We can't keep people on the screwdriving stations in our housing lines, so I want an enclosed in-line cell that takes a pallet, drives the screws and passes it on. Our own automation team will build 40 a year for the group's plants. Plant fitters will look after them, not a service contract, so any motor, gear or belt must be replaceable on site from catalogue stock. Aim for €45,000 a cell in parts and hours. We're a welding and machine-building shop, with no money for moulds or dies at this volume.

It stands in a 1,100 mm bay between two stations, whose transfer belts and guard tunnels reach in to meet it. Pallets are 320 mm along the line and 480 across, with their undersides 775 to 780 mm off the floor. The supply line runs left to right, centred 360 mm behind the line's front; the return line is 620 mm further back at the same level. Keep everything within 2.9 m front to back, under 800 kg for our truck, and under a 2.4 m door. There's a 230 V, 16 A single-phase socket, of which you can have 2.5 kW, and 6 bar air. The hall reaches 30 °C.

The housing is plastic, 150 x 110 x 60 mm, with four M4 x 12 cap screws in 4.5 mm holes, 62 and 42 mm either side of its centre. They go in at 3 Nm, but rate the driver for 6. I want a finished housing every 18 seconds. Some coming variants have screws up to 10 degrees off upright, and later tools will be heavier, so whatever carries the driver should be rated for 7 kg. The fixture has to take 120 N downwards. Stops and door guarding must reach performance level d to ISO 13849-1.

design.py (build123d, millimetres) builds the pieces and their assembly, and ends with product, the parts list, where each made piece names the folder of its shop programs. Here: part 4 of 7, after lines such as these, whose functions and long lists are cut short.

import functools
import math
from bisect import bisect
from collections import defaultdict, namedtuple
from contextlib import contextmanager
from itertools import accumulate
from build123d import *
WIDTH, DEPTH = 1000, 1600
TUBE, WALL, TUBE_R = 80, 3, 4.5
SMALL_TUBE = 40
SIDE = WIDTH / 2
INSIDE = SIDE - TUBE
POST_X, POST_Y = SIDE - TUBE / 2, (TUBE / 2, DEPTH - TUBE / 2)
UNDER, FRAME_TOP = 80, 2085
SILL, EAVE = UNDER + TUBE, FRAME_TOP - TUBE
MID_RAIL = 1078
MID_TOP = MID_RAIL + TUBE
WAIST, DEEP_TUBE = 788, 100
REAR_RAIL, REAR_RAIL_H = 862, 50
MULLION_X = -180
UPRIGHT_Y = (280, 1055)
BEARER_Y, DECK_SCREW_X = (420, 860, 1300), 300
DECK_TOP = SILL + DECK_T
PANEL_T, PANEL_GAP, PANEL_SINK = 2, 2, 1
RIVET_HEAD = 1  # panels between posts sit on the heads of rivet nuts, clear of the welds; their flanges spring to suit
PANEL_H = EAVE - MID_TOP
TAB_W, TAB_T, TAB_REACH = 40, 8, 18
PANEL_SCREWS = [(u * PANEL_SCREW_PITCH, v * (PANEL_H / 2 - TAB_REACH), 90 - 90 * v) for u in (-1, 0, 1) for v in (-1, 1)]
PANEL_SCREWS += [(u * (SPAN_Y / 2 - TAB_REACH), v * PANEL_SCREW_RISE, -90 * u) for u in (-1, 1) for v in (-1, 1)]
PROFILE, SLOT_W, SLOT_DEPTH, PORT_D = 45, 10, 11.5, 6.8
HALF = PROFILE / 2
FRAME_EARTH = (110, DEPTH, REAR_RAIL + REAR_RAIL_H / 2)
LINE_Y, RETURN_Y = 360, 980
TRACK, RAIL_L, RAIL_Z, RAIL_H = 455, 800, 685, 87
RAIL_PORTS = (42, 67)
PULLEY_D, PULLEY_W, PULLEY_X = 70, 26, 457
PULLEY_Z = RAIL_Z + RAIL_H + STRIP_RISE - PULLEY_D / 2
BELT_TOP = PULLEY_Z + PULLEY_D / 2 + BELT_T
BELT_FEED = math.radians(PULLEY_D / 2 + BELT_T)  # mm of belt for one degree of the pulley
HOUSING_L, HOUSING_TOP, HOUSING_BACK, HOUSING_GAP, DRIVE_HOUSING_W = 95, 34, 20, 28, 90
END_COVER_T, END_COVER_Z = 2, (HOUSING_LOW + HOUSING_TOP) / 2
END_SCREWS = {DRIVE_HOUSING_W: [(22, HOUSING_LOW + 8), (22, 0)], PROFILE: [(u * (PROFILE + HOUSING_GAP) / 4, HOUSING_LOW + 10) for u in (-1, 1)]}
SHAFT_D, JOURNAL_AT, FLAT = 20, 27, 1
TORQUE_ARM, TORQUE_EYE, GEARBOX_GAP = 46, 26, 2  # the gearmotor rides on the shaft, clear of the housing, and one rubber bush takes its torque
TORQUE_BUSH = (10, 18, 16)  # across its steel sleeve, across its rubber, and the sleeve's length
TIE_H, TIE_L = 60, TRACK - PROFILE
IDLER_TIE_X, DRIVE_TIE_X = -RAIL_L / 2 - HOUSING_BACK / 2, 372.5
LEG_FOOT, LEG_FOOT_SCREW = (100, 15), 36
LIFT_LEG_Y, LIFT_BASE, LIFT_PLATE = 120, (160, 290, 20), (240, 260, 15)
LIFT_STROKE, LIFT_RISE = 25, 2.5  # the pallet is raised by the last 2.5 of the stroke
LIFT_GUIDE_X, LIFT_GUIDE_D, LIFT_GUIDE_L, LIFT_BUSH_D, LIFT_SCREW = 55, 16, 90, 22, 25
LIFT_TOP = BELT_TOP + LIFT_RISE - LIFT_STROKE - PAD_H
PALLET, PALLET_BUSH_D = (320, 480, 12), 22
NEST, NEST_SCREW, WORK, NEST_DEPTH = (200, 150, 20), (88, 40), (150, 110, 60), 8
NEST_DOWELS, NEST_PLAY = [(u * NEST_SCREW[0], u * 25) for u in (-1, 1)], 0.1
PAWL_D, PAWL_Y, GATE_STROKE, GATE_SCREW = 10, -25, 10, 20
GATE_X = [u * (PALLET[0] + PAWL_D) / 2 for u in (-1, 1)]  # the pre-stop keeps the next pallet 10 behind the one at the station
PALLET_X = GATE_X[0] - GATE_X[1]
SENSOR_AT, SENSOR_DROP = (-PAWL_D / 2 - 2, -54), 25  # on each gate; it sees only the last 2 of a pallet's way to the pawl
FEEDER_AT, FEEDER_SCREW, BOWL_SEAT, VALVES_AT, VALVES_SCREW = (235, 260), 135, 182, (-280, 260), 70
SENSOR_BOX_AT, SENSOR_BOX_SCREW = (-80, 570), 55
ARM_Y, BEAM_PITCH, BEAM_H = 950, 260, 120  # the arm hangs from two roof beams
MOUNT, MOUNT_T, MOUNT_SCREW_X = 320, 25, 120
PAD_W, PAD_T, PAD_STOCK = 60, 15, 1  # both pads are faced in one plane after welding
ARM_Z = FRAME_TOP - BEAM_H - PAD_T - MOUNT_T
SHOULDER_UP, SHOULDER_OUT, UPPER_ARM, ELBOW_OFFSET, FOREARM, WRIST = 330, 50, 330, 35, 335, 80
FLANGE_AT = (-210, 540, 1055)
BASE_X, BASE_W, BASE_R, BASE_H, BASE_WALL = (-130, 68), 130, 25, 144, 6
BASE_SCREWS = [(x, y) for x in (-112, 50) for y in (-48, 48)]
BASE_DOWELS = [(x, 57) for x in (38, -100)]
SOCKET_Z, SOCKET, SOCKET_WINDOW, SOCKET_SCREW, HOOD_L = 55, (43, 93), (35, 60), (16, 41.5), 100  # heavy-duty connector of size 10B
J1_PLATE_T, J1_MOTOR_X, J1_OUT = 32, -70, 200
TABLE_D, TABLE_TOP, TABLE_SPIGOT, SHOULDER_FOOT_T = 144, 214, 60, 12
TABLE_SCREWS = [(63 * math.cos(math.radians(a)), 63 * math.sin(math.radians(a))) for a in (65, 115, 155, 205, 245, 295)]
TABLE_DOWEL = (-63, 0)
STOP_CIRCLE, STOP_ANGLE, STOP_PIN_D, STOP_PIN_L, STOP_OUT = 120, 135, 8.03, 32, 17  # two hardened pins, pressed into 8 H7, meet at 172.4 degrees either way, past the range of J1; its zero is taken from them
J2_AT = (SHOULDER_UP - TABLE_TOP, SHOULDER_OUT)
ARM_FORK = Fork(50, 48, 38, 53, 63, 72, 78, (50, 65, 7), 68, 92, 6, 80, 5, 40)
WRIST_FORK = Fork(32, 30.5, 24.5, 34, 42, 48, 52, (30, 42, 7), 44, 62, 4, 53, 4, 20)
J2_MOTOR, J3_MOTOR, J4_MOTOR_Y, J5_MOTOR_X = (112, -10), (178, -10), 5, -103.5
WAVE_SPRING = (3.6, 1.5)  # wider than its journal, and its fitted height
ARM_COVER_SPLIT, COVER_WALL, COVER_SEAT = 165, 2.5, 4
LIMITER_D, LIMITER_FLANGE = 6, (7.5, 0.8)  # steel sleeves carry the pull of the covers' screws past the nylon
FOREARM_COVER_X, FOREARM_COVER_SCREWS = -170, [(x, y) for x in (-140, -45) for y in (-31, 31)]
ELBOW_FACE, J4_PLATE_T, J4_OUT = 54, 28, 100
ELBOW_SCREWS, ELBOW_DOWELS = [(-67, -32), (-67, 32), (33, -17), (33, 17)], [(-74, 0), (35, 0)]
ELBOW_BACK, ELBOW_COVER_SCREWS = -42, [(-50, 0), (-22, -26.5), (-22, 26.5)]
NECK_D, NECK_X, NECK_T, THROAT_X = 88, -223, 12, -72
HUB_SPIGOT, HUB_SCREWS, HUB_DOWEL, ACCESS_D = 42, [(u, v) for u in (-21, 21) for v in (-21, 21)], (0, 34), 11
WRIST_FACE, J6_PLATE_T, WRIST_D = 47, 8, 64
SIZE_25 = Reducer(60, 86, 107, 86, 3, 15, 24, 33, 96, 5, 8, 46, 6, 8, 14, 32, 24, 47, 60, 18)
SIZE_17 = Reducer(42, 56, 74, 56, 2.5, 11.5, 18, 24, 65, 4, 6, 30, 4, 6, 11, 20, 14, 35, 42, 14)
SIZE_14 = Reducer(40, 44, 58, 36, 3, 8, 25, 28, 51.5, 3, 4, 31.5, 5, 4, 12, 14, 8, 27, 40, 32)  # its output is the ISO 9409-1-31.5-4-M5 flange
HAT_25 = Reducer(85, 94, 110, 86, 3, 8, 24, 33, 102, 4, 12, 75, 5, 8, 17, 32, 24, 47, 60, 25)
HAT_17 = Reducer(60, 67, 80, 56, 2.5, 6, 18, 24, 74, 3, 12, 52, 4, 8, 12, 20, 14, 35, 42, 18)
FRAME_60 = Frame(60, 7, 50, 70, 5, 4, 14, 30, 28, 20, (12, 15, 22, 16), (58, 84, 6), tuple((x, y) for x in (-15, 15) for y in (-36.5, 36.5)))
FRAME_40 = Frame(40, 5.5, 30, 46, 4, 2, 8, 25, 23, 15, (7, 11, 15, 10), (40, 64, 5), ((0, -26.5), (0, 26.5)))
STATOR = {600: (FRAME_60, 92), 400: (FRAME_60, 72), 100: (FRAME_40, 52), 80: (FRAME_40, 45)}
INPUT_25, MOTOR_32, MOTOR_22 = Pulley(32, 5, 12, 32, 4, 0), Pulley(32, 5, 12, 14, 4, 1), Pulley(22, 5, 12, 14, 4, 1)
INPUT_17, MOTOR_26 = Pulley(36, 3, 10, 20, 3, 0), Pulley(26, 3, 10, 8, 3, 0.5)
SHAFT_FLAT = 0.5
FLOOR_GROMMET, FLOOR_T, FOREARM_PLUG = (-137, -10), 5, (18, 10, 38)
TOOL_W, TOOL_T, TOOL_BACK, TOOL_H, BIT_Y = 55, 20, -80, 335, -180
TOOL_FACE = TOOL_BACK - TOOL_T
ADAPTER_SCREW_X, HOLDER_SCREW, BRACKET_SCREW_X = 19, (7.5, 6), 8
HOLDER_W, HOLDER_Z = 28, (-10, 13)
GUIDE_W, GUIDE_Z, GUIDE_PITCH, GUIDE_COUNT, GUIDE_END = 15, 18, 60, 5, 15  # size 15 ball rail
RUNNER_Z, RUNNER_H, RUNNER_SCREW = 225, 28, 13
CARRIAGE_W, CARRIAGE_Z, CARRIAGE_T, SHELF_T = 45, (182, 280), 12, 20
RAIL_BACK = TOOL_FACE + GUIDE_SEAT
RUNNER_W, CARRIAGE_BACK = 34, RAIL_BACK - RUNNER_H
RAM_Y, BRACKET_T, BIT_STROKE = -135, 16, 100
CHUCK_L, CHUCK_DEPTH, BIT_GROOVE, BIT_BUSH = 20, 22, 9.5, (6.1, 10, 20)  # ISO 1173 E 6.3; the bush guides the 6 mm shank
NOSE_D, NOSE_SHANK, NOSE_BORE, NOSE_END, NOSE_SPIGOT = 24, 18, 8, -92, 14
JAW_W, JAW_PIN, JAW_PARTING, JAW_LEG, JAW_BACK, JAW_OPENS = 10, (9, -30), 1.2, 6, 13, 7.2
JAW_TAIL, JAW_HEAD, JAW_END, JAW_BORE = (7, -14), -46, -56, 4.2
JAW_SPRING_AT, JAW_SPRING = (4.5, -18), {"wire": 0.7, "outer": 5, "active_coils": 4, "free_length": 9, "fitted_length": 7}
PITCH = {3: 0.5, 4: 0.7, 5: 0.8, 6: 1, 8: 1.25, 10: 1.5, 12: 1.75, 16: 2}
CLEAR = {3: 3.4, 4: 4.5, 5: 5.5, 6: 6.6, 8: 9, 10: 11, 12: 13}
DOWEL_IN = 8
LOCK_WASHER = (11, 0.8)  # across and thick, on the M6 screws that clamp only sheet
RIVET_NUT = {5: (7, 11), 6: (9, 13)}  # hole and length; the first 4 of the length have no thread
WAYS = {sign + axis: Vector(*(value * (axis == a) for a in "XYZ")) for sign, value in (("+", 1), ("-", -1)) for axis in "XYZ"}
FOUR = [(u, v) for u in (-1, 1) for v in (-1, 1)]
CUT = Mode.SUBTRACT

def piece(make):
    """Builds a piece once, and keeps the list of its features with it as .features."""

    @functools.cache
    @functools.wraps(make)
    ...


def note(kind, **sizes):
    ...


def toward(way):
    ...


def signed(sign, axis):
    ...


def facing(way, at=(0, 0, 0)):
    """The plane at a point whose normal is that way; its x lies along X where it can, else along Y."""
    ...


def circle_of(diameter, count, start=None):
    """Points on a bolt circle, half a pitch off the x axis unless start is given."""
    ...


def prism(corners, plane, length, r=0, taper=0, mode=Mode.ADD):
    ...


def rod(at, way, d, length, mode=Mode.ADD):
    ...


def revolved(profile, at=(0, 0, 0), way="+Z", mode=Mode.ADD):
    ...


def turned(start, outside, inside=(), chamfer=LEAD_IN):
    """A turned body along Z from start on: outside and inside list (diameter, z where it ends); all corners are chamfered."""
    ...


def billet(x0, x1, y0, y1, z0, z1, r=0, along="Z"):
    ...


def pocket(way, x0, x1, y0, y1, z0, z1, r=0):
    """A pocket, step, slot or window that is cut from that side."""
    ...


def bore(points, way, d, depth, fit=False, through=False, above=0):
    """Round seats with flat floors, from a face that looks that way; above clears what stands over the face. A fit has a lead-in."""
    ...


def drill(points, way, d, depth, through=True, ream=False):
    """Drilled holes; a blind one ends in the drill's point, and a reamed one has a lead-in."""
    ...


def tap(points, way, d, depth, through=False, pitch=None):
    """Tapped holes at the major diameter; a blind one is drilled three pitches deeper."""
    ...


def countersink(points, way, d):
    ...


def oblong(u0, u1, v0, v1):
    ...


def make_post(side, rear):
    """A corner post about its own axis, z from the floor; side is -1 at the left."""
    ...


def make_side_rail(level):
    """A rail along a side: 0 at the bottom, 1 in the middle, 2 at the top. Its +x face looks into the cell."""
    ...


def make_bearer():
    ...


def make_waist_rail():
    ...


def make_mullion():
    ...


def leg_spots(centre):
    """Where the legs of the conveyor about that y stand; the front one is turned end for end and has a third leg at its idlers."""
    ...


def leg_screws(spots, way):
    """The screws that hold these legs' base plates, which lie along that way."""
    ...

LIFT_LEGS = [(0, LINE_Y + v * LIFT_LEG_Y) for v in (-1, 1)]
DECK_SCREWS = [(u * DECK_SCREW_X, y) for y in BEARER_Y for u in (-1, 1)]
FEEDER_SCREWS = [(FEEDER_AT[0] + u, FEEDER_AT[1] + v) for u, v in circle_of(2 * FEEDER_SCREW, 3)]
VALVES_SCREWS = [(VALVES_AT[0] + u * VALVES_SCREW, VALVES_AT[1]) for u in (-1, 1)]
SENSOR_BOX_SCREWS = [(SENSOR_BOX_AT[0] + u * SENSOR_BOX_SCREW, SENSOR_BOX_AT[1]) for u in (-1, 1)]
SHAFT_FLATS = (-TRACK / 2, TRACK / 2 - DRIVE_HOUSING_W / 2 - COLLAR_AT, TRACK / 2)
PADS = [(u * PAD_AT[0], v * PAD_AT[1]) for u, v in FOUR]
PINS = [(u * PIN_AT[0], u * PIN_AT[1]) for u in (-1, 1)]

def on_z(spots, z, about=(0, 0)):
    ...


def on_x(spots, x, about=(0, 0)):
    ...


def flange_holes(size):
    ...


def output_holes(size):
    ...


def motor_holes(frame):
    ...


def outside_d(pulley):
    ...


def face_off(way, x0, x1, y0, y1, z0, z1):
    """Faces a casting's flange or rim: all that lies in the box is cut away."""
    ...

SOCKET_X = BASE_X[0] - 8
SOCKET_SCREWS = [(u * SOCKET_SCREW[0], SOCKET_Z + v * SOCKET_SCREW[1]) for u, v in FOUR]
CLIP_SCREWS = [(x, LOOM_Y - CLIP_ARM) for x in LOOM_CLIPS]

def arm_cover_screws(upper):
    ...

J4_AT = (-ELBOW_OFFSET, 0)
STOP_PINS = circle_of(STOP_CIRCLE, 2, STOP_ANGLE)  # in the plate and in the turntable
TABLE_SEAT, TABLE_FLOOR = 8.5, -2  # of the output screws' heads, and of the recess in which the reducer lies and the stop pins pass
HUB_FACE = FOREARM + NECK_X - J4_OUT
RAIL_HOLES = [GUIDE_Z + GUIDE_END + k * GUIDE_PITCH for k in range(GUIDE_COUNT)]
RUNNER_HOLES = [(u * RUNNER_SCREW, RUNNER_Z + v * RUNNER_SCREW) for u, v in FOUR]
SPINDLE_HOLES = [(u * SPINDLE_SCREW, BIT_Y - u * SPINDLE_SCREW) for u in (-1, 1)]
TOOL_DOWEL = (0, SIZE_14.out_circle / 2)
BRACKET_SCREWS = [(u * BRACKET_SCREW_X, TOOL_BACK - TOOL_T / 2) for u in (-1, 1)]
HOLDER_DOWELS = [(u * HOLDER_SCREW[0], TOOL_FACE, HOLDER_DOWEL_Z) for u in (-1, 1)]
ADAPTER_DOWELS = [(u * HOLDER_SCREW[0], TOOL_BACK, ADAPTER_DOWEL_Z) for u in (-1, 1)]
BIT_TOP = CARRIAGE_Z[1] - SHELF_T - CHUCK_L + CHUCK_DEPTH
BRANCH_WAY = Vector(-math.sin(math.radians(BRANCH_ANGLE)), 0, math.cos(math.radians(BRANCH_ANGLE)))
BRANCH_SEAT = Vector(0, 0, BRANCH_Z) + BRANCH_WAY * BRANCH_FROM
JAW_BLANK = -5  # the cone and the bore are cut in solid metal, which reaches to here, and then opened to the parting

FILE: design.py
@piece
def make_jaw():
    """The jaw on +y, in the mouthpiece's frame. The pair's cone stops the blown screw, and their bore holds its shank on the bit's axis.
    The head opens them by 5.9 degrees, against 15 to 24 N of each spring: 50 mJ, more than the 15 mJ that a 2 g screw at 10 m/s has left once it has struck them."""
    half, (tail, top) = JAW_W / 2, JAW_TAIL
    with BuildPart() as jaw:
        billet(-half, half, JAW_BLANK, JAW_BACK, JAW_END, top, 0.5, "X")
        pocket("-Y", -half - 7, half + 7, JAW_BLANK, JAW_LEG, JAW_HEAD, top + 7, 6.5)
        pocket("-Y", -half - 7, half + 7, JAW_LEG, tail, JAW_PIN[1] + 3, top + 7, 6.5)
        bore([(0, tail, JAW_SPRING_AT[1])], "-Y", JAW_SPRING["outer"] + 0.5, JAW_SPRING_AT[0] + JAW_SPRING["fitted_length"] - tail)
        pocket("+Y", -half - 7, half + 7, tail, JAW_BACK, JAW_END - 9, JAW_HEAD - 4, 6.5)
        drill([(half, *JAW_PIN)], "+X", 3.1, JAW_W)
        drill([(0, 0, JAW_HEAD)], "+Z", JAW_BORE, JAW_HEAD - JAW_END)
        countersink([(0, 0, JAW_HEAD)], "+Z", NOSE_BORE + 0.2)
        face_off("-Y", -half, half, JAW_BLANK, JAW_PARTING, JAW_END, JAW_HEAD)
    return jaw.part


@piece
def make_jaw_spring():
    r = JAW_SPRING["outer"] / 2
    with BuildPart() as spring:
        revolved(oblong(r - JAW_SPRING["wire"], r, 0, JAW_SPRING["fitted_length"]))
    return spring.part


# ================================================================ fasteners
@piece
def make_cap_screw(d, length, flange=0):
    """ISO 4762, or with a captive washer that wide."""
    head, key = {3: (5.5, 2.5), 4: (7, 3), 5: (8.5, 4), 6: (10, 5), 8: (13, 6), 10: (16, 8)}[d]
    with BuildPart() as screw:
        revolved([(0, -length), (0.4 * d, -length), (d / 2, 0.1 * d - length), (d / 2, 0), (head / 2, 0), (head / 2, 0.9 * d), (0.45 * head, d), (0, d)])
        if flange:
            rod((0, 0, 0), "+Z", flange, 0.8)
        note("stud", points=[(0, 0, 0)], way=(0, 0, 1), d=d, depth=length, pitch=PITCH[d])
        prism(circle_of(key * 1.155, 6), Plane.XY.offset(0.45 * d), d, mode=CUT)
    return screw.part


@piece
def make_button_screw(d, length, dome=None):
    """ISO 7380, or with dome a panel screw whose head is that wide and high."""
    head, high = dome or {3: (5.7, 1.65), 4: (7.6, 2.2), 5: (9.5, 2.75), 6: (10.5, 3.3), 8: (14, 4.4)}[d]
    with BuildPart() as screw:
        with BuildSketch(Plane.XZ):
            with BuildLine():
                Polyline((0.2 * head, high), (0, high), (0, -length), (0.4 * d, -length), (d / 2, 0.1 * d - length), (d / 2, 0), (head / 2, 0), (head / 2, 0.15 * high))
                ThreePointArc((head / 2, 0.15 * high), (0.37 * head, 0.68 * high), (0.2 * head, high))
            make_face()
        revolve(axis=Axis.Z)
        note("stud", points=[(0, 0, 0)], way=(0, 0, 1), d=d, depth=length, pitch=PITCH[d])
        prism(circle_of(0.7 * d if dome else 0.37 * head, 6), Plane.XY.offset(0.35 * high), high, mode=CUT)
    return screw.part


@piece
def make_locked_screw(d, length):
    """Button screw with a captive, ribbed conical lock washer, which is drawn pressed flat on z = 0."""
    (across, t), plain = LOCK_WASHER, make_button_screw(d, length)
    with BuildPart() as screw:
        add(plain.moved(Pos(0, 0, t)))
        rod((0, 0, 0), "+Z", across, t)
        note("stud", points=[(0, 0, 0)], way=(0, 0, 1), d=d, depth=length - t, pitch=PITCH[d])
    return screw.part


@piece
def make_set_screw(d, length):
    with BuildPart() as screw:
        revolved([(0, -length), (0.38 * d, -length), (d / 2, 0.12 * d - length), (d / 2, 0), (0, 0)])
        prism(circle_of(0.58 * d, 6), Plane.XY.offset(-0.4 * length), length, mode=CUT)
    return screw.part


@piece
def make_nut(d, locking=False):
    flats, high = {5: (8, 4.7), 16: (24, 14.8)}[d]
    with BuildPart() as nut:
        prism(circle_of(flats * 1.155, 6, 0), Plane.XY, high)
        if locking:
            revolved([(0, high), (3.75, high), (3.2, high + 1.5), (0, high + 1.5)])
        rod((0, 0, 0), "+Z", d, high + 1.5, CUT)
    return nut.part


@piece
def make_rivet_nut(d, head):
    """The wall's face lies on z = 0. Drawn without the bulge that setting raises behind the wall"""
    hole, length = RIVET_NUT[d]
    with BuildPart() as nut:
        rod((0, 0, 0), "-Z", hole, length)
        if head:
            rod((0, 0, 0), "+Z", hole + 4, RIVET_HEAD)
        rod((0, 0, -4), "+Z", d + 0.4, 4 + RIVET_HEAD, CUT)
        tap([(0, 0, -4)], "+Z", d, length - 4, True)
    return nut.part


@piece
def make_dowel(d, length):
    with BuildPart() as dowel:
        turned(0, [(d, length)])
    return dowel.part


@piece
def make_limiter():
    """Flanged compression limiter for M4; the screw's head bears on z = 0. It is rolled, and springs into its hole; drawn as fitted, without its slit"""
    (flange, t), hole, r = LIMITER_FLANGE, CLEAR[4] / 2, LIMITER_D / 2
    with BuildPart() as limiter:
        revolved([(hole, 0), (flange / 2, 0), (flange / 2, -t), (r, -t), (r, 0.3 - COVER_SEAT), (r - 0.1, -COVER_SEAT), (hole, -COVER_SEAT)])
    return limiter.part


@piece
def make_washer(hole, d, t):
    with BuildPart() as washer:
        revolved(oblong(hole / 2, d / 2, 0, t))
    return washer.part


# ================================================================ layout, in the order of assembly
PLACES, BODIES, JOINS, ORDER = defaultdict(list), defaultdict(list), [], [[]]
HERE = [("frame", Location())]


@contextmanager
def on(body, frame=Location()):
    """What is fitted inside belongs to that body, and is placed in that frame."""
    HERE.append((body, frame))
    yield
    HERE.pop()


def world(point, frame=None):
    return [round(v, 4) for v in ((frame or HERE[-1][1]) * Pos(Vector(point))).position]


def heading(way, frame=None):
    frame = frame or HERE[-1][1]
    return [round(v, 6) for v in (frame * Pos(toward(way))).position - frame.position]


def at(way, point=(0, 0, 0)):
    return facing(way, point).location


def put(name, places, body=None):
    """Places copies of a piece and gives their names."""
    names = []
    for place in places if isinstance(places, list) else [places]:
        PLACES[name].append(HERE[-1][1] * place)
        names.append(f"{name}-{len(PLACES[name])}")
    BODIES[body or HERE[-1][0]] += names
    return names


def step(names, way, travel, **words):
    ORDER[-1].append({"put": names, "from": heading(way), "travel": travel, **words} if way else {"put": names, **words})
    return names


def fit(name, places, way=None, travel=None, body=None, **words):
    return step(put(name, places, body), way, travel, **words)


def moves(path):
    return [[c * length for c in heading(way)] for way, length in path]


def screws(name, points, way, body=None, sunk=0, then=(), **words):
    """Screws whose heads bear at these points and look that way; then lists the moves that lead on to the open."""
    places, travel = [at(way, p) for p in points], int(name.rpartition("x")[2]) + sunk + 2
    return fit(name, places, body=body, path=moves([(way, travel), *then])) if then else fit(name, places, way, travel, body, **words)


def join(first, second, kind):
    JOINS.extend([a, b, kind] for a, b in (zip(first, second) if len(first) == len(second) else ((a, b) for a in first for b in second)))


def dowels(d, points, way, into, body=None):
    """Dowels pressed half into a face that looks that way."""
    join(fit(f"Dowel {d}x{2 * DOWEL_IN}", [at(way, p) * Pos(0, 0, -DOWEL_IN) for p in points], way, DOWEL_IN + 2, body), into, "press")


@contextmanager
def bench(name, way=None, travel=None, path=None):
    """What is fitted inside is built aside, and then comes in as one."""
    ORDER.append([])
    yield
    steps = ORDER.pop()
    ORDER[-1].append({"group": name, "steps": steps})
    step(["@" + name], way, travel, **({"path": moves(path)} if path else {}))


def weld(name, place, way, travel, *to):
    """A member of the frame, MIG welded to those named."""
    copy = fit(name, place, way, travel)
    for other in to:
        join(copy, other, "weld")
    return copy


def set_nuts(copies, shape):
    """Sets a rivet nut in each of the holes that these copies of a piece have for one."""
    for copy in copies:
        name, _, number = copy.rpartition("-")
        with on("frame", PLACES[name][int(number) - 1]):
            for holes in (f for f in shape.features if "nut" in f):
                join(fit(holes["nut"], [at(holes["way"], p) for p in holes["points"]], holes["way"], 15), [copy], "crimp")


HAND = {-1: "left", 1: "right"}
FRONT = Plane.XZ.location
JOINTS, COUPLES, DRIVES, STOPS, SPRINGS, CABLES = [], [], [], [], [], []
GATES_DOWN = dict.fromkeys(("pre-stop", "station gate"), GATE_STROKE)

def joint(name, kind, parent, child, point, way, limits=None, **words):
    JOINTS.append({"name": name, "type": kind, "on": parent, "moves": child, "at": world(point), "axis": heading(way), **({"range": limits} if limits else {}), **words})


def cylinder_joint(name, parent, pair, point, way, limits, newtons, speed):
    joint(name, "slide", parent, name, point, way, limits)
    STOPS.extend({"joint": name, "at": end, "between": pair} for end in limits)
    DRIVES.append({"joint": name, "by": pair, "rated": newtons, "peak": newtons, "speed": speed})


def side_wall(side, x, y=DEPTH / 2, z=0):
    """A frame on a side of the cell: x to the right as seen from outside, y up, z outward."""
    return Plane(origin=(side * x, y, z), x_dir=(0, side, 0), z_dir=(side, 0, 0)).location


def lay_frame():
    posts, rails, cross = {}, {}, {}
    for side in (-1, 1):
        with bench(f"{HAND[side]} side frame", signed(side, "X") if side > 0 else None, 100):
            posts[side, 0] = fit(f"Front {HAND[side]} post", Pos(side * POST_X, POST_Y[0], 0))
            for level, (name, z) in enumerate((("Bottom side rail", UNDER), ("Middle side rail", MID_RAIL), ("Top side rail", EAVE))):
                rails[side, level] = weld(name, Pos(side * POST_X, DEPTH / 2, z + TUBE / 2) * Rot(0, 0, 90 + 90 * side), "+Y", 50, posts[side, 0])
            posts[side, 1] = weld(f"Rear {HAND[side]} post", Pos(side * POST_X, POST_Y[1], 0), "+Y", 50, *(rails[side, k] for k in range(3)))
            for rear in (0, 1):
                weld("Foot plate", Pos(side * POST_X, POST_Y[rear], UNDER), "-Z", 30, posts[side, rear])
            x, inward = side * (INSIDE + SMALL_TUBE / 2), signed(-side, "X")
            uprights = [weld("Upright", Pos(x, y, MID_TOP), inward, 60, rails[side, 1], rails[side, 2]) for y in UPRIGHT_Y]
            weld("Inner sill", Pos(x, UPRIGHT_Y[0] + TUBE / 2, MID_TOP + SMALL_TUBE / 2), inward, 60, *uprights)
            with on("frame", side_wall(side, SIDE - PANEL_SINK - PANEL_T - TAB_T, z=MID_TOP + PANEL_H / 2)):
                tabs = fit("Tab", [Pos(u, v) * Rot(0, 0, turn) for u, v, turn in PANEL_SCREWS], "+Z", 20)
                for tab, (u, v, turn) in zip(tabs, PANEL_SCREWS):
                    join([tab], posts[side, int(u * side > 0)] if abs(turn) == 90 else rails[side, 1 + (v > 0)], "weld")
    between = lambda members, k: (members[-1, k], members[1, k])
    for rear, way in ((0, "-Y"), (1, "+Y")):
        for z in (UNDER, EAVE):
            cross[rear, z] = weld("Cross rail", Pos(0, POST_Y[rear], z + TUBE / 2), way, 100, *between(posts, rear))
    waist = weld("Waist rail", Pos(0, POST_Y[0], WAIST + DEEP_TUBE / 2), "-Y", 100, *between(posts, 0))
    rear_rail = weld("Rear rail", Pos(0, POST_Y[1], REAR_RAIL + REAR_RAIL_H / 2), "+Y", 100, *between(posts, 1))
    weld("Earth boss", at("+Y", FRAME_EARTH), "+Y", 20, rear_rail)
    mullion = weld("Mullion", Pos(MULLION_X, POST_Y[0], 0), "-Y", 100, waist, cross[0, UNDER])
    bearers = [weld("Bearer", Pos(0, y, UNDER + TUBE / 2), "+Z", 100, *between(rails, 0))[0] for y in BEARER_Y]
    for v in (-1, 1):
        beam = weld("Roof beam", Pos(0, ARM_Y + v * BEAM_PITCH / 2, FRAME_TOP - BEAM_H / 2), "+Z", 140, *between(rails, 2))
        weld("Beam pad", Pos(0, ARM_Y + v * BEAM_PITCH / 2, ARM_Z + MOUNT_T - PAD_STOCK), "-Z", 30, beam)
    drilled = [(copy, make_post(side, bool(rear))) for (side, rear), copy in posts.items()] + [(copy, make_side_rail(level)) for (_, level), copy in rails.items()]
    for copies, shape in drilled + [(waist, make_waist_rail()), (mullion, make_mullion()), (bearers, make_bearer())]:
        set_nuts(copies, shape)  # after the frame is coated
    for x, y in ((u * POST_X, y) for u in (-1, 1) for y in POST_Y):
        with bench(f"foot at {x:g}, {y:g}", "-Z", 50):
            fit("Levelling foot", Pos(x, y, 0))
            fit("Nut M16", Pos(x, y, UNDER - 14.8), "+Z", 60)
    fit("Deck", Pos(0, DEPTH / 2, SILL), "+X", WIDTH)
    screws("Cap screw M6x30", on_z(DECK_SCREWS, DECK_TOP), "+Z")


def lay_legs(spots, way):
    """Legs under what is on the bench, each with its base plate along that way."""
    fit("Leg", [Pos(x, y, DECK_TOP + LEG_FOOT[1]) for x, y in spots], "-Z", 20)
    fit("Leg base plate", [Plane(origin=p, x_dir=WAYS[way]).location for p in on_z(spots, DECK_TOP)], "-Z", 20)
    screws("Cap screw M8x25", on_z(spots, DECK_TOP + 8.5), "-Z", sunk=8.5)


def lay_conveyor(name, centre, turn, prefix):
    """A twin-belt conveyor whose drive lies at +x before it is turned; prefix names its pieces that differ in colour."""
    called = lambda piece: (prefix + " " + piece).strip().capitalize()
    shaft_body, belts = name + " shaft", {}
    with on("frame", Pos(0, centre, 0) * Rot(0, 0, turn)):
        with bench(name, path=[("+Z", 10), ("+X" if turn == 0 else "-X", WIDTH + 20)]):
            for side in (-1, 1):
                y, out = side * TRACK / 2, signed(side, "Y")
                if side > 0:
                    fit(called("idler tie"), Pos(IDLER_TIE_X, 0, RAIL_Z + TIE_H / 2) * Rot(0, 0, 90), "+Y", 20)
                    screws("Cap screw M8x65", [(IDLER_TIE_X, -TRACK / 2 - HALF, RAIL_Z + TIE_H / 2)], "-Y")
                    fit(called("drive tie"), Pos(DRIVE_TIE_X, 0, PULLEY_Z) * Rot(0, 0, 90), "+Y", 20)
                    screws("Cap screw M8x65", [(DRIVE_TIE_X, -TRACK / 2 - HALF, PULLEY_Z)], "-Y")
                with bench(f"{name} strand {side + 3 >> 1}", out if side > 0 else None, 30):
                    fit(called("rail"), Pos(0, y, RAIL_Z))
                    fit("Wear strip", Pos(0, y, RAIL_Z + RAIL_H) * Rot(0, 0, 90 - 90 * side), "+X", RAIL_L + 10)
                    if turn and side < 0:
                        fit("Slot nut", [Pos(-x, y + HALF, RAIL_Z + RAIL_PORTS[0]) * Rot(0, 0, 180) for x in GATE_X[::-1]], "+X", RAIL_L)
                    fit(called("geared housing" if side > 0 else "drive housing"), Pos(PULLEY_X, y, PULLEY_Z), "+X", 20)
                    fit(called("idler housing"), Pos(-PULLEY_X, y, PULLEY_Z) * Rot(0, 0, 180), "-X", 20)
                    for end in (-1, 1):
                        screws("Cap screw M6x25", [(end * (RAIL_L / 2 + HOUSING_BACK - 7), y, RAIL_Z + z) for z in RAIL_PORTS], signed(end, "X"))
                    idler = f"{name} idler {side + 3 >> 1}"
                    place = at("+Y", (-PULLEY_X, y, PULLEY_Z))
                    with bench(idler, "-X", 80):
                        wheel = fit("Idler pulley", place, body=idler)
                        inner, outer = put("Idler bearing inner", place * Pos(0, 0, -8)), put("Idler bearing outer", place * Pos(0, 0, -8), idler)
                        step(inner + outer, "+Y", 25)
                        join(outer, wheel, "press")
                        join(fit("Idler axle", place, "+Y", 30), inner, "press")
                    for face in (-1, 1):
                        screws("Button screw M8x20", [(-PULLEY_X, y + face * HALF, PULLEY_Z)], signed(face, "Y"))
                    belts[side] = idler, wheel
            screws("Cap screw M8x65", [(IDLER_TIE_X, TRACK / 2 + HALF, RAIL_Z + TIE_H / 2), (DRIVE_TIE_X, TRACK / 2 + HALF, PULLEY_Z)], "+Y")
            axis = lambda y, way="+Y": at(way, (PULLEY_X, y, PULLEY_Z))
            face = TRACK / 2 - DRIVE_HOUSING_W / 2
            with bench(name + " gearmotor", "+X", 140):
                motor = step(put(called("gearmotor"), axis(face, "-Y")) + put("Gearmotor output", axis(face, "-Y"), shaft_body), None, None)
                eye = axis(face, "-Y") * Pos(0, -TORQUE_ARM)
                bush = step(put("Torque bush", eye) + put("Torque bush sleeve", eye), "+Y", 20)
                join(bush[:1], motor[:1], "press")
            screws("Cap screw M6x30", [(PULLEY_X, face - TORQUE_BUSH[2], PULLEY_Z - TORQUE_ARM)], "-Y")
            pulleys = fit("Drive pulley", [axis(side * TRACK / 2, "-Y") for side in (-1, 1)], "+X", 80, shaft_body)
            shaft = fit("Drive shaft", axis(0) * Rot(0, 0, 180), "-Y", TRACK + 100, shaft_body)
            housings = {-1: [called("drive housing") + "-1"], 1: [called("geared housing") + "-1"]}
            for side in (-1, 1):
                place, out = axis(side * (TRACK / 2 + JOURNAL_AT), signed(side, "Y")), signed(side, "Y")
                inner, outer = put("Shaft bearing inner", place, shaft_body), put("Shaft bearing outer", place)
                step(inner + outer, out, 20)
                join(inner, shaft, "press")
                join(outer, housings[side], "press")
            for side, housing in housings.items():  # the caps go in last, so that an anvil backs the shaft for each bearing
                out = signed(side, "Y")
                join(fit(called("bearing cap"), axis(side * (TRACK + DRIVE_HOUSING_W) / 2, out), out, 10), housing, "press")
            screws("Set screw M8x12", [(PULLEY_X, y, PULLEY_Z + SHAFT_D / 2 - FLAT + 12) for y in SHAFT_FLATS], "+Z", shaft_body)
            joint(name, "hinge", "frame", shaft_body, (PULLEY_X, 0, PULLEY_Z), "+Y" if turn == 0 else "-Y", **({"after": GATES_DOWN} if turn else {}))
            DRIVES.append({"joint": name, "by": motor, "rated": 9, "peak": 16, "speed": 330})  # 90 W at 1400 rpm through a 25:1 worm
            for side, pulley in zip((-1, 1), pulleys):
                idler, wheel = belts[side]
                belt = fit("Conveyor belt", at("+Y", (-PULLEY_X, side * TRACK / 2, PULLEY_Z)), in_place="threaded")  # welded endless in place
                joint(idler, "hinge", "frame", idler, (-PULLEY_X, side * TRACK / 2, PULLEY_Z), "+Y" if turn == 0 else "-Y")
                COUPLES.append({"follows": idler, "drive": name, "between": wheel + [pulley], "belt": belt[0]})
                for end, kind, width in ((1, "drive", DRIVE_HOUSING_W), (-1, "idler", PROFILE)):
                    with on("frame", HERE[-1][1] * Pos(0, side * TRACK / 2, PULLEY_Z) * Rot(0, 0, 90 - 90 * end) * at("+X", (RAIL_L / 2 + HOUSING_L, 0, 0))):
                        fit(called(kind + " end cover"), Pos(0, END_COVER_Z), "+Z", 10)
                        screws("Button screw M4x12", on_z(END_SCREWS[width], END_COVER_T), "+Z")
            with on("frame"):
                spots = leg_spots(centre)
                lay_legs(spots, "+Y")
                screws("Cap screw M8x65", on_z(spots[:-2], RAIL_Z + TIE_H - SLOT_DEPTH), "+Z")
                screws("Cap screw M8x100", on_z(spots[-2:], PULLEY_Z + HOUSING_TOP - 9), "+Z")
    for side in (-1, 1):
        ends = [(x, y) for x, y in spots if x * side > 0]
        screws("Cap screw M8x30", on_z(leg_screws(ends, "+Y"), DECK_TOP + LEG_FOOT[1]), "+Z", then=[(signed(side, "X"), 200)])


def lay_station():
    """Stop gates, lift, feeder, valves and the pallet with its work."""
    for name, x in zip(GATES_DOWN, GATE_X):
        with on("frame", Pos(x, LINE_Y + TRACK / 2 - HALF, RAIL_Z + RAIL_PORTS[0])):
            pair = step(put("Stop gate", Pos()) + put("Stop gate pawl", Pos(), name), "+Z", 90)
            screws("Cap screw M6x18", [(u * GATE_SCREW, -10, 0) for u in (-1, 1)], "-Y")
            fit("Pallet sensor", Pos(*SENSOR_AT, BELT_TOP - SENSOR_DROP - RAIL_Z - RAIL_PORTS[0]), "+Z", 60)
            cylinder_joint(name, "frame", pair, (0, PAWL_Y, 0), "-Z", [0, GATE_STROKE], 120, 100)  # 6 bar on the annulus round the pawl gives 141 N, and its spring takes 20
    with on("frame", Pos(0, LINE_Y, 0)), bench("lift", "+Z", 620):
        top, plate_z = RAIL_Z + LIFT_BASE[2], LIFT_TOP - LIFT_PLATE[2]
        base = fit("Lift base", Pos(0, 0, RAIL_Z))
        join(fit("Lift bush", [Pos(u * LIFT_GUIDE_X, 0, top) for u in (-1, 1)], "+Z", 35), base, "press")
        pair = step(put("Lift cylinder", Pos(0, 0, RAIL_Z)) + put("Lift piston", Pos(0, 0, RAIL_Z), "lift"), "-Z", 70)
        screws("Cap screw M8x25", [(u * LIFT_SCREW, v * LIFT_SCREW, top - 9) for u, v in FOUR], "+Z")
        lay_legs([(x, y - LINE_Y) for x, y in LIFT_LEGS], "+X")
        screws("Cap screw M8x30", [(x, y - LINE_Y, top - 9) for x, y in LIFT_LEGS], "+Z")
        with on("lift", Pos(0, LINE_Y, 0)):
            with bench("lift table", "+Z", LIFT_GUIDE_L + 10):
                plate = fit("Lift plate", Pos(0, 0, plate_z))
                join(fit("Lift pad", [Pos(x, y, LIFT_TOP) for x, y in PADS], "+Z", 15), plate, "press")
                for name, (x, y) in zip(("Round pin", "Diamond pin"), PINS):
                    join(fit(name, Pos(x, y, LIFT_TOP) * Rot(0, 0, math.degrees(math.atan2(y, x))), "+Z", 15), plate, "press")
                fit("Guide rod", [Pos(u * LIFT_GUIDE_X, 0, plate_z) for u in (-1, 1)], "-Z", 10)
                screws("Cap screw M8x20", [(u * LIFT_GUIDE_X, 0, LIFT_TOP - 8) for u in (-1, 1)], "+Z")
            screws("Cap screw M8x20", [(0, 0, LIFT_TOP - 8)], "+Z")
            cylinder_joint("lift", "frame", pair, (0, 0, RAIL_Z), "+Z", [0, LIFT_STROKE], 1170, 50)
    screws("Cap screw M8x30", on_z(leg_screws(LIFT_LEGS, "+X"), DECK_TOP + LEG_FOOT[1]), "+Z")
    with on("frame", Pos(*FEEDER_AT, DECK_TOP)), bench("feeder", "-Y", 450):
        fit("Feeder drive", Pos())
        fit("Feeder bowl", Rot(0, 0, 30), "+Z", 20)
        screws("Cap screw M8x25", [(0, 0, BOWL_SEAT)], "+Z")
    fit("Valve bank", Pos(*VALVES_AT, DECK_TOP), "+Z", 30)
    fit("Sensor box", Pos(*SENSOR_BOX_AT, DECK_TOP), "+Z", 30)
    for spot in on_z(FEEDER_SCREWS + VALVES_SCREWS + SENSOR_BOX_SCREWS, DECK_TOP + 8):
        screws("Cap screw M6x18", [spot], "+Z", sunk=300)
    with on("pallet", Pos(PALLET_X, LINE_Y, BELT_TOP)):
        with bench("pallet", "+Z", 30):
            pallet = fit("Pallet", Pos())
            join(fit("Pallet bush", [Pos(x, y, 0) for x, y in PINS], "+Z", 15), pallet, "press")
            dowels(6, on_z(NEST_DOWELS, PALLET[2], (0, NEST_SCREW[1])), "+Z", pallet)
            nest = fit("Nest", Pos(0, NEST_SCREW[1], PALLET[2]), "+Z", 10)
            screws("Flange screw M6x25", [(u * NEST_SCREW[0], NEST_SCREW[1], PALLET[2] + NEST[2] - 7) for u in (-1, 1)], "+Z")
            join(fit("Workpiece", Pos(0, NEST_SCREW[1], PALLET[2] + NEST[2] - NEST_DEPTH), "+Z", 15), nest, "rests")
        joint("pallet", "slide", "frame", "pallet", (0, 0, 0), "+X", [0, -2 * PALLET_X], lifts_off=True, comes_out=True, after=GATES_DOWN)
    # It rides on the belts by friction, and waits at a raised gate while they slip under it; the lift then raises it by LIFT_RISE
    COUPLES.append({"follows": "pallet", "drive": "line", "ratio": BELT_FEED, "between": ["Pallet-1", "Drive pulley-1"], "belt": "Conveyor belt-1"})


def arm_angles(x, y, z):
    """The axes' angles that put the flange there, looking down, with the tool square to the door."""
    turn = math.degrees(math.atan2(-x, ARM_Y - y))
    out, down = math.hypot(x, ARM_Y - y) - SHOULDER_OUT, ARM_Z - z - WRIST - SHOULDER_UP
    reach, lever = math.hypot(out, down), math.hypot(FOREARM, ELBOW_OFFSET)
    corner = lambda a, b, c: math.degrees(math.acos((a * a + b * b - c * c) / (2 * a * b)))
    j2 = math.degrees(math.atan2(out, down)) - corner(UPPER_ARM, reach, lever)
    j3 = corner(UPPER_ARM, lever, reach) - 90 - math.degrees(math.atan2(ELBOW_OFFSET, FOREARM))
    return {"J1": turn, "J2": j2, "J3": j3, "J4": 0, "J5": j2 + 90 - j3, "J6": -turn}


POSE = arm_angles(*FLANGE_AT)
RANGES = {"J1": (-170, 170), "J2": (-100, 145), "J3": (-70, 205), "J4": (-190, 190), "J5": (-125, 125), "J6": (-360, 360)}
BASE = Plane(origin=(0, ARM_Y, ARM_Z), x_dir=(0, -1, 0), z_dir=(0, 0, -1)).location
TABLE = BASE * Pos(0, 0, J1_OUT) * Rot(0, 0, POSE["J1"])
SHOULDER = TABLE * Plane(origin=(0, 0, TABLE_TOP - J1_OUT), x_dir=(0, 0, 1), z_dir=(0, 1, 0)).location
UPPER = SHOULDER * Pos(*J2_AT) * Rot(0, 0, POSE["J2"])
ELBOW = UPPER * Pos(UPPER_ARM, 0) * Rot(0, 0, 90 - POSE["J3"])
FORE = ELBOW * Pos(FOREARM, -ELBOW_OFFSET)
HAND_FRAME = FORE * Rot(0, 0, -POSE["J5"])
TOOL = Pos(*FLANGE_AT)


# Rated torque is the motor's through belt and reducer at 75 %, or the reducer's own limit if that is less; the peak is the reducer's.
#   J1, J3: 1.27 Nm x 32/22 x 50 = 69 Nm, at 5450 and 6300 rpm     J2: 1.91 Nm x 100 = 143 Nm, at 6330 rpm
#   J4, J5: 0.32 Nm x 36/26 x 50 = 16.6 Nm, at 6350 rpm            J6: 0.255 Nm x 50 = 9.5 Nm, at 8330 rpm
# The ranges are the arm's own. It reaches further than the cell's side walls, so the controller's safe zones keep it off the walls and off its tool.
def arm_axis(name, parent, child, point, way, motor, rated, peak, speed):
    joint(name, "hinge", parent, child, point, way, [round(end - POSE[name], 1) for end in RANGES[name]])
    DRIVES.append({"joint": name, "by": motor, "rated": rated, "peak": peak, "speed": speed, "brake": True})


def lay_pulley(name, pulley, place, body, way):
    """A timing pulley on the flat of its shaft; place is its middle."""
    wheel = fit(name, place, way, pulley.width + 5, body)
    with on(body, HERE[-1][1] * place):
        screws(f"Set screw M{pulley.screw}x{pulley.screw + 2}", [(0, pulley.bore / 2 - SHAFT_FLAT + pulley.screw + 2, 0)], "+Y")
    return wheel


def lay_motor(watts, body, outlet=0):
    """A servo motor whose face is z = 0 of the present frame, screwed from behind to the plate that is there; its socket is turned by outlet."""
    frame, length = STATOR[watts]
    pair = put(f"Stator {watts} W", Pos()) + put(f"Rotor {watts} W", Pos(), body)
    tail = put(f"Brake {watts} W", Pos(0, 0, -length)) + put(f"Encoder {watts} W", Pos(0, 0, -length - frame.brake) * Rot(0, 0, outlet))
    step(pair + tail, "-Z", frame.shaft + 5)
    screws("Cap screw M5x12" if frame is FRAME_60 else "Cap screw M4x10", on_z(motor_holes(frame), -frame.flange_t), "-Z")
    return pair


def lay_drive(axis, size, ratio, watts, place, output_body, motor_at, seat, pulley, outboard):
    """Reducer, motor and belt of one axis. place is the reducer's; motor_at and seat, the plane that carries the motor's plate, count in it.
    outboard: the reducer and the motor go in from the input's side."""
    frame, big, link = STATOR[watts][0], size in (SIZE_25, HAT_25), HERE[-1][0]
    name, wheel, body, rotor = REDUCERS[size, -ratio], INPUT_25 if big else INPUT_17, axis + " input", axis + " rotor"
    level = -size.length - 1 - wheel.width / 2
    with on(link, HERE[-1][1] * place):
        way = "-Z" if outboard else "+Z"
        output, wave = put(name + " output", Rot(0, 0, OUTPUT_TURN.get(axis, 0)), output_body), put(name + " wave generator", Pos(), body)
        with bench(axis + " reducer", way, size.shaft + 5):
            step(put(name + " case", Pos()) + output + wave, None, None)
            driven = lay_pulley(f"Pulley {wheel.teeth} on {wheel.bore}", wheel, Pos(0, 0, level), body, "-Z")
        screws(f"Cap screw M{size.screw}x{size.bolt}", on_z(flange_holes(size), -size.seat if outboard else -size.flange), way)
        joint(body, "hinge", link, body, (0, 0, level), "+Z")
        joint(rotor, "hinge", link, rotor, (*motor_at, level), "+Z")
        t = frame.plate[2]
        face = Pos(*motor_at, seat) * Rot(180, 0, 0) if outboard else Pos(*motor_at, seat - t)
        with on(link, HERE[-1][1] * face):
            out = "+Z" if outboard else "-Z"
            with bench(axis + " motor", out, 160 if outboard else 35):
                fit(f"Motor plate {frame.size}", Pos())
                motor = lay_motor(watts, rotor, PLUG_TURN[axis])
                driver = lay_pulley(f"Pulley {pulley.teeth} on {pulley.bore}", pulley, Pos(0, 0, seat - level if outboard else level - seat + t), rotor, "+Z")
            screws("Flange screw M4x14" if big else "Flange screw M4x12", on_z(frame.slots, t if outboard else 0), out)
            if axis == "J4":
                join(fit("Forearm plug", Pos(0, 0, FRAME_40.plate[2] - ELBOW_FACE), "-Z", 80), motor[:1], "clamp")
            fit(f"Plug {watts} W", Pos(0, 0, -STATOR[watts][1] - frame.brake - frame.encoder) * Rot(0, 0, PLUG_TURN[axis]), "-Z", 6)
            OUTLETS[axis] = PLACES[f"Plug {watts} W"][-1] * Pos(frame.plug[1], 0, -frame.plug[3] / 2)
        belt = fit(axis + " belt", Pos(0, 0, level) * Rot(0, 0, math.degrees(math.atan2(motor_at[1], motor_at[0]))), in_place="opened")  # an endless belt, bent open and slipped over the pulleys while the motor is slid in; in J1 and J4 it is laid in before the motor
        BELTS[axis] = (math.hypot(*motor_at), outside_d(wheel), outside_d(pulley), 0.3 * wheel.pitch, wheel.width - 3 + (not big))
        COUPLES.append({"follows": body, "drive": axis, "ratio": ratio, "between": wave + output, "unit": True})
        COUPLES.append({"follows": rotor, "drive": body, "between": driver + driven, "belt": belt[0]})
    return motor


BELTS, OUTLETS = {}, {}
PLUG_TURN = {"J1": 180, "J2": 150, "J3": 140, "J4": 180, "J5": 200}
REDUCERS = {(SIZE_25, 100): "J2 reducer", (SIZE_25, 50): "Reducer 25", (SIZE_17, 50): "Reducer 17", (HAT_25, 50): "J1 reducer", (HAT_17, 50): "J4 reducer"}
OUTPUT_TURN = {"J1": POSE["J1"], "J2": POSE["J2"], "J3": POSE["J3"] - 90, "J5": POSE["J5"]}


def lay_support(fork, size, centre, inner_body, inner_frame, inner_at, inner_copy):
    """The cable side of a fork: the output's screws go in through it, then the bearing, its wave spring and the trunnion."""
    name = "Arm" if fork is ARM_FORK else "Wrist"
    with on(inner_body, inner_frame):
        points = on_z(output_holes(size), fork.inner, inner_at)
        fit("Cap screw M6x20" if fork is ARM_FORK else "Cap screw M4x14", [at("-Z", p) for p in points], "-Z", fork.inner + fork.rim + 25)
    place = Pos(*centre, -fork.face)
    inner, outer = put(name + " bearing inner", place), put(name + " bearing outer", place, inner_body)
    step(inner + outer, "-Z", 35)
    join(outer, inner_copy, "glue")  # anaerobic retaining compound
    with bench(f"{inner_body} trunnion", "-Z", 35):
        trunnion = fit(name + " trunnion", Pos(*centre, -fork.seat))
        fit(name + " wave spring", place * Pos(0, 0, -WAVE_SPRING[1]), "+Z", 12)
        join(fit(name + " grommet", at("-Z", (*centre, -fork.seat - fork.flange_t)), "-Z", 12), trunnion, "press")
    screws("Cap screw M5x16" if fork is ARM_FORK else "Cap screw M4x12", on_z(circle_of(fork.circle, 4), -fork.seat - fork.flange_t, centre), "-Z")


def lay_cover(name, place, seats, way, travel):
    """A nylon cover with a steel sleeve under each screw; the heads bear at seats."""
    with bench(f"{name} {way}", way, travel):
        shell = fit(name, place)
        join(fit("Cover sleeve", [at(way, p) for p in seats], way, 30), shell, "press")
    screws("Cap screw M4x12", seats, way)


def lay_arm():
    flip = lambda x, z: Pos(x, 0, z) * Rot(180, 0, 0)
    with on("frame", BASE):
        base = fit("Base", Pos())
        fit("Harness socket", at("-X", (SOCKET_X, 0, SOCKET_Z)), "-X", 18)
        screws("Cap screw M4x14", on_x(SOCKET_SCREWS, SOCKET_X - 4), "-X")
        dowels(6, on_z(BASE_DOWELS, BASE_H), "+Z", base)
        with bench("J1 drive", "+Z", BASE_H):
            plate = fit("J1 plate", Pos(0, 0, BASE_H))
            join(fit("Dowel 8x32", Pos(*STOP_PINS[0], BASE_H + J1_PLATE_T + STOP_OUT - STOP_PIN_L), "+Z", 18), plate, "press")
            motor = lay_drive("J1", HAT_25, -50, 400, Pos(0, 0, J1_OUT), "shoulder", (J1_MOTOR_X, 0), BASE_H - J1_OUT, MOTOR_22, False)
        screws("Cap screw M6x40", on_z(BASE_SCREWS, BASE_H + J1_PLATE_T - 7), "+Z")
        arm_axis("J1", "frame", "shoulder", (0, 0, J1_OUT), "+Z", motor, 69, 127, 450)
    with on("shoulder", TABLE):
        fit("J1 cable sleeve", Pos(), "+Z", 55)
        with bench("turntable", "+Z", 30):
            table = fit("Turntable", Pos())
            join(fit("Dowel 8x32", Pos(*STOP_PINS[1], TABLE_FLOOR - STOP_OUT), "-Z", 18), table, "press")
            dowels(6, [(*TABLE_DOWEL, TABLE_TOP - J1_OUT)], "+Z", table)
        screws("Cap screw M5x20", on_z(output_holes(HAT_25), TABLE_SEAT), "+Z")
        join(fit("J1 grommet", Pos(0, 0, 10), "+Z", 15), table, "press")
    with on("shoulder", SHOULDER):
        shoulder = fit("Shoulder", Pos(), "+X", 10)
        screws("Cap screw M6x25", on_x(TABLE_SCREWS, SHOULDER_FOOT_T), "+X")
    with on("upper arm", UPPER):
        fork = ARM_FORK
        fit("Upper arm", Pos(), "+X", 130)
        motor = lay_drive("J2", SIZE_25, -100, 600, flip(0, fork.out), "shoulder", (J2_MOTOR[0], -J2_MOTOR[1]), fork.out - fork.seat, MOTOR_32, True)
        lay_support(fork, SIZE_25, (0, 0), "shoulder", SHOULDER, J2_AT, shoulder)
        arm_axis("J2", "shoulder", "upper arm", (0, 0, fork.out), "+Z", motor, 140, 204, 380)
    with on("upper arm", UPPER), bench("elbow housing", "+X", 150), on("elbow", ELBOW):
        elbow = fit("Elbow", Pos())
        dowels(5, on_x(ELBOW_DOWELS, ELBOW_FACE), "+X", elbow)
    with on("upper arm", UPPER):
        motor = lay_drive("J3", SIZE_25, -50, 400, flip(UPPER_ARM, fork.out), "elbow", (J3_MOTOR[0] - UPPER_ARM, -J3_MOTOR[1]), fork.out - fork.seat, MOTOR_22, True)
        lay_support(fork, SIZE_25, (UPPER_ARM, 0), "elbow", ELBOW, (0, 0), elbow)
        arm_axis("J3", "upper arm", "elbow", (UPPER_ARM, 0, fork.out), "-Z", motor, 69, 127, 520)
        for name, (x, y) in zip(("Loom clip", "Small loom clip"), CLIP_SCREWS):
            fit(name, Pos(x, y, -fork.rim), "-Z", 10)
            screws("Cap screw M4x10", [(x, y, -fork.rim - 2)], "-Z")
        for side, name in ((1, "belt cover"), (-1, "cable cover")):
            for end in ("J2", "J3"):
                lay_cover(f"{end} {name}", Pos(), on_z(arm_cover_screws(end == "J3"), side * (fork.rim + COVER_SEAT)), signed(side, "Z"), 35)
    with on("elbow", ELBOW * at("+X")):
        with bench("J4 drive", "+Z", 115):
            fit("J4 plate", Pos(0, 0, ELBOW_FACE))
            motor = lay_drive("J4", HAT_17, -50, 100, Pos(*J4_AT, J4_OUT), "forearm", (J4_MOTOR_Y + ELBOW_OFFSET, 0), ELBOW_FACE - J4_OUT, MOTOR_26, False)
        screws("Cap screw M5x35", on_z(ELBOW_SCREWS, ELBOW_FACE + J4_PLATE_T - 6), "+Z")
        arm_axis("J4", "elbow", "forearm", (*J4_AT, J4_OUT), "+Z", motor, 16.6, 44, 550)
        fit("J4 cable sleeve", Pos(*J4_AT, J4_OUT), "+Z", 45, "forearm")
        with bench("J4 hub", "+Z", 25):
            hub = fit("J4 hub", Pos(*J4_AT, J4_OUT), body="forearm")
            dowels(5, on_z([HUB_DOWEL], J4_OUT + HUB_FACE, J4_AT), "+Z", hub, "forearm")
        screws("Cap screw M4x14", on_z(output_holes(HAT_17), J4_OUT + 6, J4_AT), "+Z", "forearm")
    with on("elbow", ELBOW):
        lay_cover("Elbow cover", Pos(), on_x(ELBOW_COVER_SCREWS, ELBOW_BACK - COVER_SEAT), "-X", 20)
    with on("forearm", FORE):
        fork = WRIST_FORK
        forearm = fit("Forearm", Pos(), "+X", 25)
        screws("Cap screw M6x22", on_x(HUB_SCREWS, NECK_X + NECK_T), "+X", sunk=THROAT_X - NECK_X - NECK_T)
        join(fit("Blanking plug", [at("+X", p) for p in on_x(HUB_SCREWS, THROAT_X)], "+X", 8), forearm, "press")
        join(fit("J4 grommet", at("-Z", (*FLOOR_GROMMET, -fork.gap - FLOOR_T)), "-Z", 8), forearm, "press")
        wrist = fit("Wrist", Rot(0, 0, -POSE["J5"]), "+X", 100, "wrist")
        motor = lay_drive("J5", SIZE_17, -50, 100, flip(0, fork.out), "wrist", (J5_MOTOR_X, 0), fork.out - fork.seat, MOTOR_26, True)
        lay_support(fork, SIZE_17, (0, 0), "wrist", HAND_FRAME, (0, 0), wrist)
        arm_axis("J5", "forearm", "wrist", (0, 0, fork.out), "-Z", motor, 16.6, 44, 545)
    with on("wrist", HAND_FRAME * at("+X", (WRIST_FACE, 0, 0))):
        size, face = SIZE_14, Pos(0, 0, WRIST - WRIST_FACE)
        with bench("J6 drive", "+Z", 90):
            fit("J6 plate", Pos())
            motor = lay_motor(80, "J6 input")
            with on("tool", TOOL):
                output = put("Reducer 14 output", Rot(0, 0, 90) * Rot(180, 0, 0))
            wave = put("Reducer 14 wave generator", face, "J6 input")
            step(put("Reducer 14 case", face) + output + wave, "+Z", 30)
            join(wave, motor[1:], "press")  # slid over the shaft's flat, and held by the unit's own set screw
        screws(f"Cap screw M{size.screw}x{size.bolt}", on_z(flange_holes(size), WRIST - WRIST_FACE - size.flange), "+Z")
        fit("Plug 80 W", at("+Y", (0, 3 - FRAME_40.size / 2, -WRIST_FACE)), "-Y", 40)  # through the trunnion of J5
        arm_axis("J6", "wrist", "tool", face.position, "+Z", motor, 9.4, 23, 1000)
        joint("J6 input", "hinge", "wrist", "J6 input", (0, 0, 0), "+Z")
        COUPLES.append({"follows": "J6 input", "drive": "J6", "ratio": -50, "between": wave + output, "unit": True})
    with on("forearm", FORE):
        for side in (1, -1):
            lay_cover("Forearm cover", Rot(90 - 90 * side, 0, 0), on_z(FOREARM_COVER_SCREWS, side * (fork.rim + COVER_SEAT)), signed(side, "Z"), 30)


JAWS = ("rear jaw", "front jaw")


def lay_jaw(name, mouth):
    seat = Vector(0, *JAW_SPRING_AT)
    spring = fit("Jaw spring", at("+Y", seat), "+Y", 12)
    jaw = fit("Jaw", Pos(), "+Y", 15, name)
    join(fit("Dowel 3x20", at("+X", (-10, *JAW_PIN)), "+X", 24), mouth, "press")
    joint(name, "hinge", "tool", name, (0, *JAW_PIN), "+X", [0, JAW_OPENS])
    STOPS.extend({"joint": name, "at": end, "between": jaw + mouth} for end in (0, JAW_OPENS))
    SPRINGS.append({"copy": spring[0], "from": ["tool", world(seat)], "to": [name, world(seat + Vector(0, JAW_SPRING["fitted_length"], 0))]})

def lay_tool():
    bit = Pos(0, BIT_Y, 0)
    with on("tool", TOOL):
        with bench("tool", path=[("-Z", 8), ("-Y", 700)]):
            plate = fit("Slide plate", Pos())
            dowels(5, HOLDER_DOWELS, "-Y", plate)
            dowels(5, ADAPTER_DOWELS, "+Y", plate)
            fit("Nose holder", Pos(), "-Y", 10)
            screws("Cap screw M5x25", [(u * HOLDER_SCREW[0], TOOL_BACK - 6, HOLDER_SCREW[1]) for u in (-1, 1)], "+Y")
            adapter = fit("Adapter", Pos(), "+Y", 10)
            screws("Cap screw M6x25", [(u * ADAPTER_SCREW_X, TOOL_FACE + 7, -TOOL_T / 2) for u in (-1, 1)], "-Y")
            join(fit("Spigot", Pos(), "+Z", 15), adapter, "press")
            join(fit("Dowel 5x16", Pos(*TOOL_DOWEL, -11), "+Z", 15), adapter, "press")  # m6 in H7, tapped in; it is captive between two blind holes
            runner = put("Guide runner", Pos(0, RAIL_BACK, 0), "bit slide")
            step(put("Guide rail", Pos(0, RAIL_BACK, 0)) + runner, "-Y", 30)
            for z in RAIL_HOLES:
                screws("Cap screw M4x18", [(0, RAIL_BACK - GUIDE_W + 5.3, z)], "-Y", **({"aside": {runner[0]: [0, 0, -BIT_STROKE]}} if abs(z - RUNNER_Z) < 40 else {}))
            fit("Carriage", Pos(), "-Y", 30, "bit slide")
            screws("Cap screw M4x12", [(x, CARRIAGE_BACK - CARRIAGE_T + 4.5, z) for x, z in RUNNER_HOLES], "-Y", "bit slide")
            fit("Ram bracket", Pos(), "+Z", 10)
            screws("Cap screw M5x20", on_z(BRACKET_SCREWS, TOOL_H + BRACKET_T - 5.5), "+Z")
            ram = step(put("Ram", Pos(0, RAM_Y, 0)) + put("Ram piston", Pos(0, RAM_Y, 0), "bit slide"), "+Z", 90)
            cylinder_joint("bit slide", "tool", ram, (0, RAM_Y, RUNNER_Z), "-Z", [0, BIT_STROKE], 120, 300)
            seat = Pos(0, BIT_Y, CARRIAGE_Z[1])
            spindle = put("Spindle", seat, "bit slide") + put("Spindle shaft", seat, "spindle")
            step(spindle + [copy for part in ("collar", "grip", "plug") for copy in put("Spindle " + part, seat, "bit slide")], "+Z", 45)
            screws("Cap screw M4x30", on_z(SPINDLE_HOLES, CARRIAGE_Z[1] - SHELF_T), "-Z", "bit slide")
            fit("Bit", bit, "-Z", 290, "spindle")
            screws("Set screw M4x4", [(0, BIT_Y - 6.4, BIT_TOP - BIT_GROOVE)], "-Y", "spindle")
            joint("spindle", "hinge", "bit slide", "spindle", seat.position, "-Z")
            DRIVES.append({"joint": "spindle", "by": spindle, "rated": 6, "peak": 6, "speed": 6600})
            with on("tool", TOOL * bit):
                with bench("nosepiece", "-Z", 80):
                    nose = fit("Nose", Pos())
                    join(fit("Feed branch", at(BRANCH_WAY, BRANCH_SEAT), BRANCH_WAY, 20), nose, "solder")  # silver soldered with a torch
                    join(fit("Bit bush", Pos(0, 0, HOLDER_Z[1] - BIT_BUSH[2]), "+Z", 22), nose, "press")
                    mouth = fit("Mouthpiece", Pos(0, 0, NOSE_END), "-Z", 15)
                    join(mouth, nose, "press")
                    for name, turn in zip(JAWS, (0, 180)):
                        with on("tool", TOOL * bit * Pos(0, 0, NOSE_END) * Rot(0, 0, turn)):
                            lay_jaw(name, mouth)
                screws("Set screw M5x10", [(0, FLAT - NOSE_SHANK / 2 - 10, sum(HOLDER_Z) / 2)], "-Y")
        screws("Cap screw M5x22", on_z(output_holes(SIZE_14), 6 - TOOL_T), "-Z", sunk=10)
